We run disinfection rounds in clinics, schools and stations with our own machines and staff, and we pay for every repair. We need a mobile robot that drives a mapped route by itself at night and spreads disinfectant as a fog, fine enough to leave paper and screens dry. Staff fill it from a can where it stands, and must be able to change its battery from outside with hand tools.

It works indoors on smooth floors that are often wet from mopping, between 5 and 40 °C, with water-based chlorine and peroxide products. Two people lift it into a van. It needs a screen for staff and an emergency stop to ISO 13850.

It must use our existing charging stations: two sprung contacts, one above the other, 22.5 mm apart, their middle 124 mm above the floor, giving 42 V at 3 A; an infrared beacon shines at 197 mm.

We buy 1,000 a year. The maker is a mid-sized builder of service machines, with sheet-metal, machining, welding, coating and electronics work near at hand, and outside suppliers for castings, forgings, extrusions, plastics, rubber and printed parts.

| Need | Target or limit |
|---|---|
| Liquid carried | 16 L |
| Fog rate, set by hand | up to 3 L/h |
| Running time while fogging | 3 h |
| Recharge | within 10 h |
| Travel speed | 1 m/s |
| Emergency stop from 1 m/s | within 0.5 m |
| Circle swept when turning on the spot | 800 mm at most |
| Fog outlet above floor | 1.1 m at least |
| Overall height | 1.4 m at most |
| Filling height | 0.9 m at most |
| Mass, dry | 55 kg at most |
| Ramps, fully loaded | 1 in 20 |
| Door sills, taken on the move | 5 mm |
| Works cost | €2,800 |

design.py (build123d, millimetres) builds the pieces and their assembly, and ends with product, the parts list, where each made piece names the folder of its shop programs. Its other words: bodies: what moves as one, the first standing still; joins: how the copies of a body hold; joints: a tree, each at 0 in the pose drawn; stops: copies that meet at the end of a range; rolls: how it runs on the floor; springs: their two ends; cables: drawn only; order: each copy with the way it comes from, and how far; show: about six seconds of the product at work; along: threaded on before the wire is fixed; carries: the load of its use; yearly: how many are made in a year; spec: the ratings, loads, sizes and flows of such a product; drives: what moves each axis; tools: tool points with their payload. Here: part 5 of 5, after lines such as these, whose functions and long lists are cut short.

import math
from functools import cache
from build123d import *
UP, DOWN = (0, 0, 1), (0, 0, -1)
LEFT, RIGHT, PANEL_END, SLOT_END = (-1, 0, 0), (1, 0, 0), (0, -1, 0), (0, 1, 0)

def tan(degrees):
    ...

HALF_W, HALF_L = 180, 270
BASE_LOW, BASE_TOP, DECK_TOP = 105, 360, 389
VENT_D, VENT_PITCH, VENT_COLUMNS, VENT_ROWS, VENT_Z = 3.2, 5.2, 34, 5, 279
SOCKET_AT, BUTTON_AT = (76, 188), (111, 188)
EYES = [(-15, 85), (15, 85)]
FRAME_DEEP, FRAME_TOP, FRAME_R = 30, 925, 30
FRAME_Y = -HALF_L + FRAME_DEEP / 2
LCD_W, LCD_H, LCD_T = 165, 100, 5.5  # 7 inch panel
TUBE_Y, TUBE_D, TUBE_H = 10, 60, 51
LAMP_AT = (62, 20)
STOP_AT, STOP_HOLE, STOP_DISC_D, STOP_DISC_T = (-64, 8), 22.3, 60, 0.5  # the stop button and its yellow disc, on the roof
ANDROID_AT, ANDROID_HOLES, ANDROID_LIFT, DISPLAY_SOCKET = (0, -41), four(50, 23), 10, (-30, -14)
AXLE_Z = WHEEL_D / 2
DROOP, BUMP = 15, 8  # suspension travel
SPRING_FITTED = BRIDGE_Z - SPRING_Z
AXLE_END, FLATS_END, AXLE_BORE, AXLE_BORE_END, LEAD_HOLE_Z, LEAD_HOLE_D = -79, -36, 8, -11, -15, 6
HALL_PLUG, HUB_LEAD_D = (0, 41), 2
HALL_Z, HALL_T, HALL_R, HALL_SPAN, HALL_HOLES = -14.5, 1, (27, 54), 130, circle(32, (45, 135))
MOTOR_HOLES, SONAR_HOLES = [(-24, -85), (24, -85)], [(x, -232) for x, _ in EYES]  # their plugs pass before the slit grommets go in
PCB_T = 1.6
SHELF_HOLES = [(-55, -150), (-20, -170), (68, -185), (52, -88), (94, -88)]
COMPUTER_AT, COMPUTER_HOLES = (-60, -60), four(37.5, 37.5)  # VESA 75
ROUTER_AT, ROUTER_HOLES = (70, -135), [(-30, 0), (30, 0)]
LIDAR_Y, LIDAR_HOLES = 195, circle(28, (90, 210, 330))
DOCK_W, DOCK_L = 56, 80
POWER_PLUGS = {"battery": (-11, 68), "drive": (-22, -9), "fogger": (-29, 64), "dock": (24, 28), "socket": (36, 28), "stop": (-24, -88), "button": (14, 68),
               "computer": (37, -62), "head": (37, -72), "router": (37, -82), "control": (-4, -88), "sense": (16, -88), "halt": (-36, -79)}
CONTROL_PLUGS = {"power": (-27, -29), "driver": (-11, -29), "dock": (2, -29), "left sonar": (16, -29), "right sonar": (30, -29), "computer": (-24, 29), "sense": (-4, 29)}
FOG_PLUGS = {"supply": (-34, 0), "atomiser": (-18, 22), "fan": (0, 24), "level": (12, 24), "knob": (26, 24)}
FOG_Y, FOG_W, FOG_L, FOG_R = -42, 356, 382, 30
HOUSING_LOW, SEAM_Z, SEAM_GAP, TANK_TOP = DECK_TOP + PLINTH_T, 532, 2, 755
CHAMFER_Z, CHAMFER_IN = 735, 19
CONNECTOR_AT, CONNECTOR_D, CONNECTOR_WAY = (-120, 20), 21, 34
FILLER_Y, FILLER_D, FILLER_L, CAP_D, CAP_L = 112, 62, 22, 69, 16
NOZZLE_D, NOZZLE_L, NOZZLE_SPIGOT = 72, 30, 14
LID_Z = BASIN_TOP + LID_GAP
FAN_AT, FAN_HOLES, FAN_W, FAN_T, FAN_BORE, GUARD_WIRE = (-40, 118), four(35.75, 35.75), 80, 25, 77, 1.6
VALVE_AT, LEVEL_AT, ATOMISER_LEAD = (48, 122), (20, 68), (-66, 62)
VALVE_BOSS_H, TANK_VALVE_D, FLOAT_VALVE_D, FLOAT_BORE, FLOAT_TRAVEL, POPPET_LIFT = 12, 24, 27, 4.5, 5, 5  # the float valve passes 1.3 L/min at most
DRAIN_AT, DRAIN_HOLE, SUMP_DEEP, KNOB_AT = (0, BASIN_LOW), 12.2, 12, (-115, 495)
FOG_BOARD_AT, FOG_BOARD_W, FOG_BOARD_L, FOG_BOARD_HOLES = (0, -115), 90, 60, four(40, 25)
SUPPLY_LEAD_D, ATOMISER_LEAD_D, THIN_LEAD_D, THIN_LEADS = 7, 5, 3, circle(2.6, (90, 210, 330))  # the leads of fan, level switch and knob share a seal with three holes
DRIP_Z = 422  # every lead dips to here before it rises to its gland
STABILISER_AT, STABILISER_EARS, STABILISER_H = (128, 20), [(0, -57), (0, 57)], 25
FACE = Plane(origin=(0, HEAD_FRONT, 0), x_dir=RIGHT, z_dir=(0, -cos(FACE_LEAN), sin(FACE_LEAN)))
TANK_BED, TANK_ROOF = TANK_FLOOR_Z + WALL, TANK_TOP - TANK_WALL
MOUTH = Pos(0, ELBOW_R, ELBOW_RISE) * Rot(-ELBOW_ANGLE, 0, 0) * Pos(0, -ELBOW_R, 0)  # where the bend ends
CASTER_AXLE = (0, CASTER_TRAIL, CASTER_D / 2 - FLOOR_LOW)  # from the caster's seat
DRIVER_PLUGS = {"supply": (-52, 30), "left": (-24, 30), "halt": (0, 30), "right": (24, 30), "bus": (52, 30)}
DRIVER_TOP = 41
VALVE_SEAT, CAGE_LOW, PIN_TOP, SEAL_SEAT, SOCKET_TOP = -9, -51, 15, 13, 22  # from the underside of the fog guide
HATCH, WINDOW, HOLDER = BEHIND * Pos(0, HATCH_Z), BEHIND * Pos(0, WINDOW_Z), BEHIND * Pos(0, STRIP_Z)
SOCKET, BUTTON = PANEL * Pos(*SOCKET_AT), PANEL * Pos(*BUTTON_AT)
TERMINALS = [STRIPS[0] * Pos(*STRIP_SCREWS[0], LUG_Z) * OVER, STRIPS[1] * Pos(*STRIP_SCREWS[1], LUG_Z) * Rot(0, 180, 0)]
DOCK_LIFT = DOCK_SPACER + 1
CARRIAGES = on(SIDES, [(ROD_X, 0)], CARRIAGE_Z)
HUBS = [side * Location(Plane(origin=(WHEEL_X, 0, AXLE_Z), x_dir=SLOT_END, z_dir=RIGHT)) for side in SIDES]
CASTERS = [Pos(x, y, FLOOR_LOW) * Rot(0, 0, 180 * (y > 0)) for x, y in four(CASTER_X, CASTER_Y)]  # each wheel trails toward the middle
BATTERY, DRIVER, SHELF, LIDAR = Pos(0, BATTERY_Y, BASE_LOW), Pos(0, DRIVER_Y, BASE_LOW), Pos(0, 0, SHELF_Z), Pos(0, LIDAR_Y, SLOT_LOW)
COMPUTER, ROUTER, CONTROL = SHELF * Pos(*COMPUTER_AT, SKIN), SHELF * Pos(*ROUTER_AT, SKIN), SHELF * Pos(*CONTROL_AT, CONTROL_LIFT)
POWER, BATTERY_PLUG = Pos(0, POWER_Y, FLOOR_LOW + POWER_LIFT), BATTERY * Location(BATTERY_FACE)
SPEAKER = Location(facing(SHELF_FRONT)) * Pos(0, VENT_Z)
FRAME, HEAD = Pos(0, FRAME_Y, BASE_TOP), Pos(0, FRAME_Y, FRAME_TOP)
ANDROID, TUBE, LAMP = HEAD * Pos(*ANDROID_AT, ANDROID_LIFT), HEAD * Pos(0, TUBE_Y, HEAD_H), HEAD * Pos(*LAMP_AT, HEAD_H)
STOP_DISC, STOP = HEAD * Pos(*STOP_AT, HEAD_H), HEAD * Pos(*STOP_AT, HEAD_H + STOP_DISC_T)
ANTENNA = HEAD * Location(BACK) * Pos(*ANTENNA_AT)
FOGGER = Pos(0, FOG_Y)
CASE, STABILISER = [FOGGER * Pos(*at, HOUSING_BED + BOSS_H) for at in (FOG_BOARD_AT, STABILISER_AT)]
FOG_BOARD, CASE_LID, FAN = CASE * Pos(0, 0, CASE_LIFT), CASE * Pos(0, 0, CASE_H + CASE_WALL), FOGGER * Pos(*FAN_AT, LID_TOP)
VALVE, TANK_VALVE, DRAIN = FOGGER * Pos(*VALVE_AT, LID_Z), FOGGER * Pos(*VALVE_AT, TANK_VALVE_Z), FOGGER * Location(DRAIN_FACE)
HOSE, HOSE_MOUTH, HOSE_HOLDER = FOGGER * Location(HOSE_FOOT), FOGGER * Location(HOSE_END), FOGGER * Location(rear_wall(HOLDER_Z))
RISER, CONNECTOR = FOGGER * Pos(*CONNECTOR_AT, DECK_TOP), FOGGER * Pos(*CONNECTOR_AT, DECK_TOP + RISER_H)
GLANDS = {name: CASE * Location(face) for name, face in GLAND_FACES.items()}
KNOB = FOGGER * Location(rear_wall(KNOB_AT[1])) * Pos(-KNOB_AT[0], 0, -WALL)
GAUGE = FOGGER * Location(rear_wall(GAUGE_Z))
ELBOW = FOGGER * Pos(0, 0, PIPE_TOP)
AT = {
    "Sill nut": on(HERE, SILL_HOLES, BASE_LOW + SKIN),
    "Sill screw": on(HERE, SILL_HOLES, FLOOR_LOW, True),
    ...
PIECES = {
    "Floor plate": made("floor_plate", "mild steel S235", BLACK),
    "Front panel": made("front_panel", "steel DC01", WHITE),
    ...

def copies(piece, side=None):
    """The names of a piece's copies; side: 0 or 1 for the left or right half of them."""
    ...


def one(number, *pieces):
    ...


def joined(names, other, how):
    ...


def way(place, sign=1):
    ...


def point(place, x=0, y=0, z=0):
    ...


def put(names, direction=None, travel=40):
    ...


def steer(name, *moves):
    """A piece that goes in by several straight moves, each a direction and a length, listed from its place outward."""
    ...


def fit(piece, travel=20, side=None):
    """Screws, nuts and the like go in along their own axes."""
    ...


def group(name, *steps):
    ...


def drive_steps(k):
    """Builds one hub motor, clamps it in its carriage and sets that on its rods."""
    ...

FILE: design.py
OUT, IN = PANEL_END, SLOT_END  # through the front panel
ORDER = [
    *drive_steps(0), *drive_steps(1),
    group("frame band", put("Frame band-1"), fit("Rail nut", 10)),
    group("frame", put("Frame top-1"), put("@frame band", UP, 50), put(one(1, "Left post", "Middle post", "Right post"), DOWN, 20), put(copies("Frame rail"), DOWN, 30),
          fit("Foot nut", 15), fit("Post nut", 15, 0), fit("Post nut", 15, 1), put("Cable guard-1", OUT)),
    group("hatch frame", put("Hatch frame-1"), fit("Hatch nut", 10)),
    group("door frame", put("Door frame-1"), fit("Door nut", 10)),
    group("slot floor", put("Slot floor-1"), put("@door frame", OUT, 15)),
    group("door", put("Battery door-1"), put(copies("Door buffer"), OUT, 10)),
    group("dock board", put("Dock board-1"), put("Dock baffle-1", OUT, 10)),
    *[group(f"{name} ledge", put(f"Ledge-{k + 1}"), put(copies("Ledge nut", k), DOWN, 10)) for k, name in enumerate(("left", "right"))],
    *[group(f"{name} side", put(f"{name.title()} panel-1"), fit("Sill nut", 10, k), fit("Upstand nut", 10, k), fit("Lift nut", 10, k), put(f"@{name} ledge", (RIGHT, LEFT)[k], 30))
      for k, name in enumerate(("left", "right"))],
    group("contacts", put("Contact holder-1"), put(("Charging strip-1", "Charging strip-2"), OUT, 10), fit("Strip screw"), fit("Strip sleeve", 15), fit("Strip washer", 15),
          put(("Ring terminal-1", "Ring terminal-2"), IN, 15), fit("Strip nut", 15)),
    group("shell", put("Front panel-1"), put("@hatch frame", IN, 70), fit("Panel stud"), fit("Dock stud"), put("@left side", LEFT, 60), put("@slot floor", RIGHT, 30),
          put("Slot roof-1", RIGHT, 60), put(copies("Cross sill"), RIGHT, 60), put("@right side", RIGHT, 60),
          put("Frame grommet-1", UP, 15), put("@frame", UP, 30), fit("Foot screw"),  # with a 300 mm bit, from the open underside
          put("Dock window-1", IN, 40), fit("Dock spacer", 35), put("@dock board", IN, 35), put("@contacts", IN, 30), fit("Stud nut", 110),
          put(one(1, "Power button", "Power button cap"), OUT, 45), put("Power button nut-1", IN, 45), put(one(1, "Charging socket", "Charging socket insert"), OUT, 25),
          put("Charging socket nut-1", IN, 25), fit("Sonar", 30), fit("Sonar nut", 30),
          {"put": one(1, "Lidar", "Lidar head"), "path": [[0, 0, 6], [0, 130, 0]]}, fit("Lidar screw", 15), put("Hatch-1", OUT, 15), fit("Hatch screw", 15)),
    group("strap", put("Battery strap-1"), put("Battery pad-1", DOWN, 90), put("Battery pad-2", RIGHT, 20), put("Battery pad-3", LEFT, 20)),
    group("shelf", put("Shelf-1"), fit("Control standoff", 15), fit("Speaker nut", 10), fit("Shelf grommet", 15), put("Computer-1", UP), fit("Computer screw", 15), put("Router-1", UP), fit("Router screw", 15),
          put("Control board-1", UP), fit("Control board screw", 15), put("Speaker-1", OUT, 25), fit("Speaker screw", 15)),
    group("deck", put("Deck-1"), fit("Deck nut", 10), put("Socket riser-1", UP, 10), put("Deck socket-1", UP, 25), put("Riser bush-1", DOWN, 15), put("Upper pipe grommet-1", UP, 15)),
    group("head tray", put("Head tray-1"), fit("Android standoff", 15), put("Android board-1", UP, 20), fit("Android board screw", 15)),
    group("head sill", put("Head sill-1"), fit("Head shell nut", 10)),
    group("head", put("Head shell-1"), put("@head sill", DOWN, 15), put("Head cheek-1", LEFT, 15), put("Head cheek-2", RIGHT, 15),
          put("Camera-1", UP, 15), fit("Camera screw", 15), put("Camera tube-1", UP, 55), fit("Tube screw", 15), put("Camera pane-1", UP, 10),
          put("Stop disc-1", UP, 15), put(one(1, "Stop button", "Stop button head"), UP, 30), put("Stop button nut-1", DOWN, 35), put("Stop button contacts-1", DOWN, 60),
          put("Tank lamp-1", UP, 35), put("Tank lamp nut-1", DOWN, 35), put("Antenna-1", way(ANTENNA), 20), put("Antenna nut-1", way(ANTENNA, -1), 20),
          put("Display-1", way(Location(FACE)), 20), put("Head gasket-1", DOWN, 15)),
    group("fog guide", put("Fog guide-1"), put("Guide grommet-1", UP, 15), put("Level switch-1", DOWN, 25), put("Level switch nut-1", UP, 20), put(one(1, "Fan", "Fan rotor"), UP),
          put("Fan guard-1", UP, 10), fit("Fan screw", 45), put(one(1, "Float valve", "Float", "Float valve seal"), DOWN, 30), put("Float valve nut-1", UP, 30), put("Chimney seal-1", UP, 15)),
    group("board box", put("Board box-1"),  # the leads' crimped contacts pass the glands, and go into their plugs inside the box
          *[step for name, place in GLANDS.items() for step in (put(one(1, f"{name.title()} gland", f"{name.title()} gland seal"), way(place), 15), put(f"{name.title()} gland nut-1", way(place, -1), 15))],
          put("Fog board-1", UP, 60), fit("Fog board screw"), put("Board box lid-1", UP, 15), fit("Box lid screw")),
    group("hose", put("Drain hose-1"), put("Hose clamp-1", way(HOSE, -1), 20), put("Hose plug-1", way(HOSE_MOUTH), 20)),
    group("fogger", put("Fogger housing-1"), put(one(1, "Potentiometer", "Potentiometer shaft"), way(KNOB, -1), 30), put("Potentiometer nut-1", way(KNOB), 25), put("Fog knob-1", way(KNOB), 25),
          fit("Tank insert", 15), put("@board box", UP, 150), fit("Box screw"), put("Stabiliser-1", UP, 150), fit("Stabiliser screw"),
          put("Basin-1", UP, 130), fit("Basin screw", 50), put("Drain-1", way(DRAIN), 50), steer("Drain nut-1", (way(DRAIN, -1), 10), (UP, 110)),
          put("Atomiser-1", UP, 110), fit("Atomiser screw"), put("Basin gasket-1", UP, 15), put("@fog guide", UP, 80), fit("Guide screw")),
    group("pipe", put("Pipe collar-1"), put("Mist pipe-1", UP, 60), put("Pipe elbow-1", UP), put("Nozzle-1", way(MOUTH), 25)),
    group("tank", put("Tank-1"), put("Level gauge-1", way(GAUGE), 20), fit("Gauge nut"), put("Tank floor-1", DOWN, 80), put(one(1, "Tank valve", "Tank valve poppet"), DOWN, 80),
          put("Hose holder-1", way(HOSE_HOLDER), 15), put("Handle-1", UP, 70), fit("Handle screw"), put("Collar seal-1", UP, 15), put("@pipe", UP, 55),
          {"put": ["Top cover-1"], "from": list(UP), "travel": 520}, fit("Top screw"), put("Filler cap-1", UP, 30)),
    put("Floor plate-1"), fit("Power standoff"), fit("Motor grommet", 15), fit("Sonar grommet", 15), put("Lower pipe grommet-1", UP, 15),
    put(copies("Bump pad"), DOWN, 10), fit("Shelf post"), fit("Post screw"),
    put("@left drive", DOWN, 110), put("@right drive", DOWN, 110), fit("Wheel spring", 60), put("@left bridge", UP, 100), put("@right bridge", UP, 100),
    fit("Upper rod washer", 10), fit("Upper rod screw", 25), fit("Carrier screw", 25), put("@left arch", UP, 110), put("@right arch", UP, 110),
    put("Wheel guard-1", LEFT, 80), put("Wheel guard-2", RIGHT, 80), fit("Guard screw", 15),
    *[put(one(n, "Caster stem", "Caster hood", "Caster wheel"), DOWN, 30) for n in range(1, 5)],
    put([f"Caster washer-{n}" for n in range(1, 5)], UP, 30), put([f"Caster nut-{n}" for n in range(1, 5)], UP, 30),
    put("Servo driver-1", UP), fit("Driver screw"), put("Power board-1", UP, 80), fit("Power board screw"), put("@strap", UP, 90), fit("Strap screw"),
    put("@shell", UP, 180), fit("Sill screw"), steer("@shelf", (UP, 30), (SLOT_END, 20), (UP, 140)), fit("Shelf screw"),
    put("Deck gasket-1", UP, 15), put("@deck", UP, 45), fit("Deck screw"), put("Downpipe-1", UP, 320),
    put("Gusset-1", LEFT, 15), put("Gusset-2", RIGHT, 15), fit("Gusset screw", 20, 0), fit("Gusset screw", 20, 1),
    put(copies("Lift grip", 0), LEFT, 50), put(copies("Lift grip", 1), RIGHT, 50), fit("Lift screw", 20, 0), fit("Lift screw", 20, 1),
    put("@head tray", UP, 20), fit("Head screw"), put("Head grommet-1", UP, 15), put("@head", UP, 40), fit("Head shell screw", 15),
    put("Plinth-1", UP, 20), put("@fogger", UP, 70), fit("Fogger washer", 15), fit("Fogger screw"), put("Fogger plug-1", UP, 30),
    put("@tank", UP, 70), fit("Tank washer", 225), fit("Tank screw", 235), fit("Well plug", 15), put("@hose", way(HOSE), 40),  # the tank's screws take a PH2 driver with a 300 blade
    put("Battery-1", SLOT_END, 150), put("Battery plug-1", SLOT_END, 40), put("@door", SLOT_END, 30), fit("Door screw", 15),
]

JOINS = [
    # The shell and the frame are TIG welded and ground flush; the deck's rim is stitch welded and its seams are sealed before coating.
    # The frames of hatch and door are spot welded, the studs discharge welded.
    *joined(("Left panel-1", "Right panel-1", "Hatch frame-1", *copies("Panel stud"), *copies("Dock stud")), "Front panel-1", "weld"),
    *[[nose, side, "weld"] for nose in ("Slot floor-1", "Slot roof-1") for side in ("Left panel-1", "Right panel-1")],
    ["Ledge-1", "Left panel-1", "weld"], ["Ledge-2", "Right panel-1", "weld"], ["Door frame-1", "Slot floor-1", "weld"],
    ["Cross sill-1", "Front panel-1", "weld"], ["Cross sill-2", "Slot roof-1", "weld"], *[[sill, ledge, "weld"] for sill in copies("Cross sill") for ledge in ("Ledge-1", "Ledge-2")],
    *joined(one(1, "Frame band", "Left post", "Middle post", "Right post"), "Frame top-1", "weld"),
    *joined(one(1, "Left post", "Middle post"), "Frame rail-1", "weld"), *joined(one(1, "Right post", "Middle post"), "Frame rail-2", "weld"),
    # The seams of the head's hood and the riser's foot are welded all round, so that they are tight.
    *[[cheek, other, "weld"] for cheek in copies("Head cheek") for other in ("Head shell-1", "Head sill-1")], ["Head sill-1", "Head shell-1", "weld"], ["Socket riser-1", "Deck-1", "weld"],
    *joined(copies("Door nut"), "Door frame-1", "press"), *joined(copies("Speaker nut"), "Shelf-1", "press"),
    *joined(copies("Hatch nut"), "Hatch frame-1", "press"), *joined(copies("Deck nut"), "Deck-1", "press"),
    *joined(copies("Rail nut"), "Frame band-1", "press"), *joined(copies("Head shell nut"), "Head sill-1", "press"),
    *joined(copies("Power standoff"), "Floor plate-1", "press"), *joined(copies("Control standoff"), "Shelf-1", "press"), *joined(copies("Android standoff"), "Head tray-1", "press"),
    *joined(copies("Bump pad"), "Floor plate-1", "glue"), *joined(copies("Battery pad"), "Battery strap-1", "glue"), *joined(copies("Door buffer"), "Battery door-1", "glue"),
    ["Dock window-1", "Front panel-1", "glue"], ["Dock baffle-1", "Dock board-1", "glue"], *joined(("Ledge-1", "Ledge-2"), "Deck gasket-1", "glue"), ["Battery plug-1", "Battery-1", "press"],
    ["Cable guard-1", "Frame band-1", "glue"], ["Display-1", "Head shell-1", "glue"], ["Camera pane-1", "Camera tube-1", "glue"], ["Plinth-1", "Deck-1", "glue"],
    ["Stop disc-1", "Head shell-1", "glue"], ["Head gasket-1", "Head sill-1", "glue"], ["Camera tube-1", "Head shell-1", "glue"],  # the tube is bedded in neutral-curing (alkoxy) silicone sealant before it is screwed down
    ["Charging socket insert-1", "Charging socket-1", "press"], ["Fog knob-1", "Potentiometer shaft-1", "press"],
    ["Tank floor-1", "Tank-1", "weld"],  # hot-air welded from below: round the rim and both wells, and in the chimney's mouth
    *joined(copies("Tank insert"), "Fogger housing-1", "press"), *joined(one(1, "Upper pipe grommet", "Lower pipe grommet"), "Downpipe-1", "press"), ["Riser bush-1", "Socket riser-1", "press"],
    ["Hose holder-1", "Tank-1", "press"], ["Hose clamp-1", "Drain hose-1", "crimp"], *joined(one(1, "Drain", "Hose plug"), "Drain hose-1", "press"),
    ["Mist pipe-1", "Pipe collar-1", "glue"], ["Pipe elbow-1", "Mist pipe-1", "glue"], ["Nozzle-1", "Pipe elbow-1", "glue"],  # solvent cement
]
BODIES, JOINTS, STOPS, SPRINGS, DRIVES = {"chassis": ["Floor plate-1"]}, [], [], [], []

for k, name in enumerate(("left", "right")):
    n, carriage, wheel = k + 1, f"{name} carriage", f"{name} wheel"
    bushes, circlips = copies("Upper bush", k) + copies("Lower bush", k), copies("Upper circlip", k) + copies("Lower circlip", k)
    BODIES[carriage] = [*one(n, "Carriage", "Axle clamp", "Axle", "Stator key", "Lead sleeve", "Axle bush", "Stator", "Winding", "Hall board", "Outer bearing race", "Inner bearing race"),
                        *bushes, *circlips, *copies("Bush spacer", k), *copies("Spring seat", k), *copies("Clamp screw", k), *copies("Hall latch", k), *copies("Hall board screw", k)]
    BODIES[wheel] = [*one(n, "Hub", "Tyre", "Magnet ring", "Hub cover", "Code ring", "Cover seal", "Outer bearing", "Inner bearing"), *copies("Cover screw", k)]
    JOINS += [
        *joined(copies("Sill nut", k) + copies("Upstand nut", k) + copies("Lift nut", k), f"{name.title()} panel-1", "press"), *joined(copies("Ledge nut", k), f"Ledge-{n}", "press"),
        *joined(copies("Bridge nut", k), f"Spring bridge-{n}", "press"), *joined(circlips, f"Carriage-{n}", "snap"),
        *joined(copies("Arch nut", k), f"Wheel arch-{n}", "press"), *joined(copies("Post nut", k), f"{name.title()} post-1", "crimp"), *joined(copies("Foot nut", k), f"Frame rail-{n}", "crimp"),
        *joined(one(n, "Stator", "Axle bush"), f"Axle-{n}", "press"), *joined(copies("Hall latch", k), f"Stator-{n}", "glue"),
        [f"Outer bearing-{n}", f"Hub-{n}", "press"], [f"Inner bearing-{n}", f"Hub cover-{n}", "press"], [f"Tyre-{n}", f"Hub-{n}", "overmould"],
        [f"Magnet ring-{n}", f"Hub-{n}", "glue"], [f"Code ring-{n}", f"Hub cover-{n}", "glue"], [f"Lead sleeve-{n}", f"Axle-{n}", "glue"],
        *joined(copies("Rebound ring", k), f"Wheel carrier-{n}", "glue"),
    ]
    JOINTS += [
        {"name": f"{name} suspension", "type": "slide", "on": "chassis", "moves": carriage, "at": point(CARRIAGES[k]), "axis": UP, "range": [-DROOP, BUMP]},
        {"name": wheel, "type": "hinge", "on": carriage, "moves": wheel, "at": point(HUBS[k]), "axis": LEFT},
    ]
    STOPS += [{"joint": f"{name} suspension", "at": -DROOP, "between": [f"Carriage-{n}", copies("Rebound ring", k)[0]]},
              {"joint": f"{name} suspension", "at": BUMP, "between": [f"Carriage-{n}", copies("Bump pad", k)[0]]}]
    SPRINGS += [{"copy": spring, "from": [carriage, point(place)], "to": ["chassis", point(place, z=SPRING_FITTED)]}
                for spring, place in zip(copies("Wheel spring", k), AT["Wheel spring"][2 * k:])]
    DRIVES.append({"joint": wheel, "by": one(n, "Stator", "Magnet ring"), "rated": 7, "peak": 18, "speed": 1200, "brake": False})  # 1 m/s is 695 degrees a second

for n, caster in enumerate(CASTERS, 1):
    BODIES[f"caster {n}"], BODIES[f"caster wheel {n}"] = [f"Caster hood-{n}"], [f"Caster wheel-{n}"]
    JOINTS += [{"name": f"swivel {n}", "type": "hinge", "on": "chassis", "moves": f"caster {n}", "at": point(caster), "axis": UP},
               {"name": f"caster wheel {n}", "type": "hinge", "on": f"caster {n}", "moves": f"caster wheel {n}", "at": point(caster, *CASTER_AXLE), "axis": LEFT}]

BODIES.update({"lidar head": ["Lidar head-1"], "fan rotor": ["Fan rotor-1"], "stop head": ["Stop button head-1"], "power cap": ["Power button cap-1"],
               "knob": ["Fog knob-1", "Potentiometer shaft-1"], "float": ["Float-1"], "filler cap": ["Filler cap-1"],
               "pipe": one(1, "Pipe collar", "Mist pipe", "Pipe elbow", "Nozzle")})
JOINTS += [
    {"name": "lidar", "type": "hinge", "on": "chassis", "moves": "lidar head", "at": point(LIDAR), "axis": UP},
    {"name": "fan", "type": "hinge", "on": "chassis", "moves": "fan rotor", "at": point(FAN), "axis": UP},
    {"name": "stop", "type": "slide", "on": "chassis", "moves": "stop head", "at": point(STOP, z=39), "axis": DOWN, "range": [0, 5]},  # it latches, and a twist frees it
    {"name": "power", "type": "slide", "on": "chassis", "moves": "power cap", "at": point(BUTTON, z=2.2), "axis": IN, "range": [0, 3]},
    {"name": "fog rate", "type": "hinge", "on": "chassis", "moves": "knob", "at": point(KNOB), "axis": way(KNOB, -1), "range": [-150, 150]},
    {"name": "float", "type": "slide", "on": "chassis", "moves": "float", "at": point(VALVE, z=CAGE_LOW), "axis": UP, "range": [0, FLOAT_TRAVEL], "holds_by": "load"},
    {"name": "nozzle", "type": "hinge", "on": "chassis", "moves": "pipe", "at": point(FOGGER, z=TANK_TOP), "axis": UP, "holds_by": ["Collar seal-1", "Pipe collar-1"]},
    {"name": "filler cap", "type": "slide", "on": "chassis", "moves": "filler cap", "at": point(FOGGER, 0, FILLER_Y, TANK_TOP), "axis": UP, "range": [0, 30], "loose": True},
]
STOPS += [{"joint": "float", "at": end, "between": ["Float-1", "Float valve-1"]} for end in (0, FLOAT_TRAVEL)]
DRIVES += [{"joint": "lidar", "by": ["Lidar-1", "Lidar head-1"], "rated": 0.01, "peak": 0.03, "speed": 3600, "brake": False},
           {"joint": "fan", "by": ["Fan-1", "Fan rotor-1"], "rated": 0.006, "peak": 0.012, "speed": 27000, "brake": False}]


def lead(d, colour, *corners, start="chassis", moving=0):
    """A cable along straight runs between corners, bent to a little over three diameters. Its first points (moving) ride on the body start."""
    corners = [Vector(*corner) for corner in corners]
    runs = [(b - a).normalized() for a, b in zip(corners, corners[1:])]
    stations = [(corners[0], runs[0])]
    for corner, before, after in zip(corners[1:], runs, runs[1:]):
        setback = 3.2 * d * tan(before.get_angle(after) / 2)
        stations += [(corner - before * setback, before), (corner + after * setback, after)]
    stations.append((corners[-1], runs[-1]))
    return {"d": d, "finish": f"{colour} rubber",
            "through": [[start if k < moving else "chassis", [round(v, 1) for v in p], [round(v, 3) for v in run]] for k, (p, run) in enumerate(stations)]}


def plug(board, spot, z, dx=0, high=10):
    """The corner above a board's plug at height z, and the plug's mouth."""
    x, y, face = point(board, spot[0] + dx, spot[1], high + PCB_T)
    return (x, y, z), (x, y, face)


def riser(spot, low, high, dx=0, dy=0):
    return (spot[0] + dx, spot[1] + dy, low), (spot[0] + dx, spot[1] + dy, high)


def from_power(name, z, dx=0):
    return plug(POWER, POWER_PLUGS[name], z, dx, 12)[::-1]


def to_power(name, z, dx=0):
    return from_power(name, z, dx)[::-1]


def to_driver(name, z, dx=0):
    return plug(DRIVER, DRIVER_PLUGS[name], z, dx, DRIVER_TOP - PCB_T)


def to_control(name, z, dx=0):
    return plug(CONTROL, CONTROL_PLUGS[name], z, dx, 7)


def to_android(x, z):
    return plug(ANDROID, (x, 13), z, high=12)


def to_fog_board(name, z):
    return plug(FOG_BOARD, FOG_PLUGS[name], z)


def in_fogger(*corners):
    return [(x, y + FOG_Y, z) for x, y, z in corners]


def in_head(*corners):
    return [point(HEAD, *corner) for corner in corners]


def at_gland(name, out, spot=(0, 0)):
    return point(GLANDS[name], *spot, out)


def into_box(name, z, hole):
    """A thin lead from height z: down beside the box, up again through its hole of the shared gland, and across to a plug of the fog board."""
    spot = THIN_LEADS[hole]
    x, y, high = at_gland("lead", 38 + spot[1], spot)
    far, low = x + 28 - 2 * spot[1], DRIP_Z + spot[1]
    return (far, y, z), (far, y, low), (x, y, low), (x, y, high), at_gland("lead", -12, spot), *to_fog_board(name, high)


FOGGER_WAY, COMPUTER_WAY, ROUTER_WAY, CONTROL_WAY, SENSOR_WAY = SHELF_HOLES
COMPUTER_FRONT, ROUTER_FRONT, POST_WAY = COMPUTER_AT[1] - 55, ROUTER_AT[1] - 30, (0, FRAME_Y + 0.5)
PHASE_RUN, SENSOR_RUN = [(-4, 37, -12.6)], [(1.2, r, HALL_Z - HALL_T - HUB_LEAD_D / 2) for r in (HALL_R[0] - 3, HALL_PLUG[1] - 3)]

# Rails
#   37 V (30 to 42), 20 A: battery, main fuse F1. Charged at 42 V 3 A from the strips or the socket, each through its own diode, then a shunt and fuse F4.
#       The control board reads both inputs and the current: it stops docking when the strips are live, and keeps the drives off while the socket is.
#   37 V switched, 16 A: relay K1 (20 A at 200 V DC) and four MOSFETs in series. Each is opened by its own contact of the stop button, through its own timer of
#       0.8 to 1.8 s (stop category 1), and held on by its own output of the control board, which lets go once the wheels stand, so a released button restarts nothing.
#       The control board reads both contacts and the rail, and tries each switch alone before a start.
#       The rail feeds the servo driver (set to draw 10 A at most) and, through F3 (7.5 A), the fog board (3.9 A at 42 V, 5.4 A at 30 V).
#   36 V 4.2 A: the stabiliser, behind the fog board's switch; it feeds the atomiser.
#   12 V 3 A and 5 V 1 A: converters on the power board, behind F2 and the power button, whose three-way plug fits neither charging input.
#   All four fuses are blades in a row at the power board's rear edge, 160 behind the battery door.
# Loads
#   Hub motors, 6 A rated and 15 A peak a phase, with Hall sensors and encoder: the two axes of the servo driver, one cable through each axle.
#       The driver takes sine and cosine as they are, and divides each of their 16 periods a turn by 64.
#       No brakes: the driver holds the robot, and shorts the phases when it loses its supply. Its ramps are 0.5 m/s2 in travel and 1.5 m/s2 for the stop button
#       (0.67 s and 0.33 m from 1 m/s), or 0.5 down a ramp that the map marks, taken at 0.35 m/s at most; a pair of casters lifts at 2.7 m/s2 empty and 2.4 full.
#   Servo driver: CAN from the control board; its quick-stop input is wired to the stop button's first contact, and the control board calls the same ramp for the second.
#   Sonars (5 V, four ways) and docking receivers (3.3 V, five ways): inputs of the control board, each with its own plug.
#   Computer, router, head: 12 V. Lidar and control board: USB and serial ports of the computer. Loudspeaker: the computer's amplifier.
#   Display, camera, tank lamp and antenna: the Android board, which has its 12 V and Ethernet through the middle post.
#   Atomiser and fan: transistors on the fog board, which makes its own 12 V and reads the knob and the level switch; one cable to the connector in the deck.
CABLES = [
    # The battery's plug lies right behind the door; its leads run over the strap.
    *[lead(4, colour, point(BATTERY_PLUG, -dx, 12, 6), (*point(BATTERY_PLUG, -dx, 12, 6)[:2], 196), (-40 + dx, 130, 196), *to_power("battery", 196, dx))
      for colour, dx in (("black", -3.6), ("red", 3.6))],
    *[lead(3.5, colour, *from_power("drive", 176, dx), *to_driver("supply", 176, dx)) for colour, dx in (("black", -2.5), ("red", 2.5))],
    *[lead(6, "black", point(HUBS[k], z=LEAD_HOLE_Z), (x, 0, AXLE_Z), *riser((x, y), AXLE_Z, 170), *to_driver(name, 170), start=f"{name} carriage", moving=3)
      for k, (name, (x, y)) in enumerate(zip(("left", "right"), MOTOR_HOLES))],
    # The sensor wires lie on the Hall board, clear of the turning code ring, and are staked there with neutral-curing silicone, no higher than themselves.
    *[lead(HUB_LEAD_D, colour, *[point(HUBS[k], *p) for p in ((dx, 0, LEAD_HOLE_Z), (dx, 14, LEAD_HOLE_Z), *run)], start=f"{name} carriage", moving=6)
      for k, name in enumerate(("left", "right")) for colour, dx, run in (("blue", -1.2, PHASE_RUN), ("yellow", 1.2, SENSOR_RUN))],
    lead(3, "yellow", *from_power("halt", 160), (6, -54, 160), *to_driver("halt", 160)),
    lead(SUPPLY_LEAD_D, "black", *from_power("fogger", 184), (-36, 0, 184), *riser(FOGGER_WAY, 200, 330), point(RISER, z=330 - DECK_TOP), point(CONNECTOR, z=-18)),
    lead(SUPPLY_LEAD_D, "black", point(CONNECTOR, z=48), *in_fogger((*CONNECTOR_AT, 505), (-138, -40, 505), (-140, -70, DRIP_Z), (-140, FOG_BOARD_AT[1], DRIP_Z)),
         at_gland("supply", 36), *to_fog_board("supply", at_gland("supply", 0)[2])),
    lead(4, "black", *from_power("head", 214), *riser(ROUTER_WAY, 214, 330, -3), *riser(POST_WAY, 330, 968, 3), *to_android(3, 968)),
    lead(5, "blue", (45, ROUTER_FRONT, 254), *riser((45, ROUTER_FRONT - 30), 254, 320), *riser(POST_WAY, 320, 972, -2.5), *to_android(-22, 972)),
    lead(4, "black", point(LIDAR, z=-4), (0, LIDAR_Y, 190), *riser(COMPUTER_WAY, 190, 262, 3), (COMPUTER_WAY[0] + 3, COMPUTER_FRONT, 262)),
    lead(4, "red", *from_power("computer", 220), *riser(COMPUTER_WAY, 220, 272, -3), (-40, -140, 272), (-40, COMPUTER_FRONT, 272)),
    lead(3, "red", *from_power("router", 209), *riser(ROUTER_WAY, 209, 256, 3), (ROUTER_WAY[0] + 3, ROUTER_FRONT, 256)),
    lead(4, "grey", *from_power("control", 196), *riser(CONTROL_WAY, 196, 280, 0, -3.5), *to_control("power", 280)),
    lead(4, "white", *from_power("sense", 202), *riser(CONTROL_WAY, 202, 288, -2.5, 2.5), *to_control("sense", 288)),
    lead(3, "green", *to_driver("bus", 204)[::-1], *riser(CONTROL_WAY, 204, 274, 3, 2), *to_control("driver", 274)),
    lead(3, "grey", point(WINDOW, DOCK_W / 2, 0, 3 - DOCK_LIFT), point(WINDOW, 44, 0, 3 - DOCK_LIFT), (52, -215, 222), *riser(SENSOR_WAY, 222, 274, -3, -3), *to_control("dock", 274)),
    *[lead(3, "black", (x, -HALF_L + 21, z), *riser(hole, z, 213 + s), *riser(SENSOR_WAY, 213 + s, 280, s, 2), *to_control(f"{name} sonar", 280))
      for name, (x, z), hole, s in zip(("left", "right"), EYES, SONAR_HOLES, (-2, 2))],

    lead(4, "yellow", point(STOP, 0, 15, -47), *in_head((STOP_AT[0], STOP_AT[1] + 15, 46), (75, 34, 46), (75, 4, 46)), *riser(POST_WAY, 340, FRAME_TOP + 46, 0, 4.5)[::-1],
         (-78, -225, 340), (-78, -225, 186), (-60, -125, 186), *to_power("stop", 186)),
    lead(4, "red", point(BUTTON, z=-37), point(BUTTON, z=-62), (30, -130, 180), *to_power("button", 180)),
    lead(4, "black", point(SOCKET, z=-18.5), point(SOCKET, z=-45), (44, -150, SOCKET_AT[1]), (44, 0, SOCKET_AT[1]), *to_power("socket", SOCKET_AT[1])),
    *[lead(2.5, colour, point(terminal, 17.5, 0, 2.2), point(terminal, 31, 0, 2.2), point(terminal, 31, 0, 26), (*point(terminal, 31, 0, 26)[:2], z), *to_power("dock", z, dx))
      for terminal, colour, z, dx in zip(TERMINALS, ("black", "red"), (156, 160), (2, -2))],
    lead(3, "black", point(SPEAKER, 0, -6, -18), (0, COMPUTER_FRONT, VENT_Z - 6)),
    lead(4, "black", *to_control("computer", 273)[::-1], (25, -20, 273), (COMPUTER_AT[0] + 65, -20, 273)),
    lead(4, "blue", (ROUTER_AT[0] - 45, -140, 254), (-6, -140, 254), (-6, COMPUTER_FRONT, 254)),
    # The leads of camera, lamp, antenna, display and stop button lie in loops of 250 and more: they are connected while the head's shell is held above its tray.
    lead(3, "black", point(TUBE), *in_head((0, TUBE_Y, 54), (-70, TUBE_Y, 54), (-70, -28, 54)), *to_android(22, FRAME_TOP + 54)),
    lead(3, "green", point(LAMP, z=-26), *in_head((*LAMP_AT, 60), (-45, LAMP_AT[1], 60), (-45, -6, 60), (36, -6, 60)), *to_android(36, FRAME_TOP + 60)),
    lead(2, "black", point(ANTENNA, z=-10), point(ANTENNA, z=-24), *in_head((10, 45, 46), (-78, 40, 46), (-78, -15, 46)), *to_android(-36, FRAME_TOP + 46)),
    lead(1, "orange", *[point(HEAD * Location(FACE), -60, 50, -LCD_T - out) for out in (0, 9)], *in_head((-60, 55, 38), (-60, 55, 28), (-60, -45, 28)),
         *plug(ANDROID, DISPLAY_SOCKET, FRAME_TOP + 28, high=4)),
    lead(ATOMISER_LEAD_D, "black", *to_fog_board("atomiser", at_gland("atomiser", 0)[2])[::-1], at_gland("atomiser", -14), at_gland("atomiser", 32),
         *in_fogger((130, -152, DRIP_Z), (150, -115, DRIP_Z), (145, -68, DRIP_Z), (138, -60, 475)), *plug(STABILISER, (0, -39), 475, high=STABILISER_H - PCB_T)),
    lead(5, "black", *plug(STABILISER, (0, 39), 571, high=STABILISER_H - PCB_T)[::-1], *in_fogger(*riser(ATOMISER_LEAD, 571, 465), (ATOMISER_LEAD[0], 44, 465))),
    lead(THIN_LEAD_D, "red", *in_fogger((FAN_AT[0] - FAN_W / 2, FAN_AT[1], 564), (-90, FAN_AT[1], 564), (-90, -50, 564), (-70, -104, 564)), *into_box("fan", 564, 1)),
    lead(THIN_LEAD_D, "white", *in_fogger(*riser(LEVEL_AT, LID_Z + 12, 580), (75, 40, 580), (130, -50, 580)), *into_box("level", 580, 2)),
    lead(THIN_LEAD_D, "grey", point(KNOB, 0, -17.5, -3), *in_fogger((KNOB_AT[0], 183, 455), (-158, 120, 455), (-158, -150, 475), (60, -150, 490)), *into_box("knob", 490, 0)),
]

product = {
    "name": "Ultrasonic fogging disinfection robot",
    "yearly": 1000,
    "pieces": PIECES,
    "bodies": BODIES,
    "joins": JOINS,
    "joints": JOINTS,
    "stops": STOPS,
    "springs": SPRINGS,
    "drives": DRIVES,
    "rolls": {"along": SLOT_END, "wheels": [["left wheel", "Tyre-1"], ["right wheel", "Tyre-2"], *[[f"caster wheel {n}", f"Caster wheel-{n}"] for n in range(1, 5)]]},
    "tools": [{"on": "Tank floor-1", "at": point(FOGGER, z=(TANK_BED + CHAMFER_Z) / 2), "payload_kg": 16}],
    "carries": [{"on": ["Tank floor-1"], "newtons": 160}],
    "cables": CABLES,
    "order": ORDER,
    "show": [
        {"move": {"power": 3, "fog rate": 120, "float": FLOAT_TRAVEL, "nozzle": -40}, "seconds": 0.6},
        {"light": True, "move": {"swivel 1": 180, "swivel 3": 180, "lidar": 360, "fan": 720}, "seconds": 0.8},
        {"move": {"roll": 700, "lidar": 1800, "fan": 3600}, "seconds": 2},
        {"move": {"left suspension": BUMP, "right suspension": BUMP, "lidar": 2160, "fan": 4320}, "seconds": 0.4},
        {"move": {"left suspension": 0, "right suspension": 0, "lidar": 2520, "fan": 5040}, "seconds": 0.4},
        {"move": {"swivel 1": 0, "swivel 3": 0, "swivel 2": 180, "swivel 4": 180, "lidar": 2880, "fan": 5760}, "seconds": 0.6},
        {"move": {"roll": 0, "lidar": 4320, "fan": 8640}, "seconds": 1.8},
    ],
    "spec": {
        "grams": 49000, "volts": 37, "watts": 220, "run_hours": 3,
        "loads": [{"joint": "left wheel", "newton_metres": 18}, {"joint": "right wheel", "newton_metres": 18}],
        "flows": [
            # The liquid is a disinfectant in water, and the air carries its fog
            {"of": "water", "bar": 0.02, "in": point(TANK_VALVE, 0, 6, VALVE_BOSS_H - 2), "out": point(VALVE, 0, 0, CAGE_LOW - 5), "open": {"float": 0}, "shut": {"float": FLOAT_TRAVEL}, "bore": 4},
            {"of": "air", "bar": 0.001, "in": point(FAN, 25, 12, -2), "out": point(ELBOW * MOUTH, z=NOZZLE_L - 5), "bore": 25},
        ],
    },
}
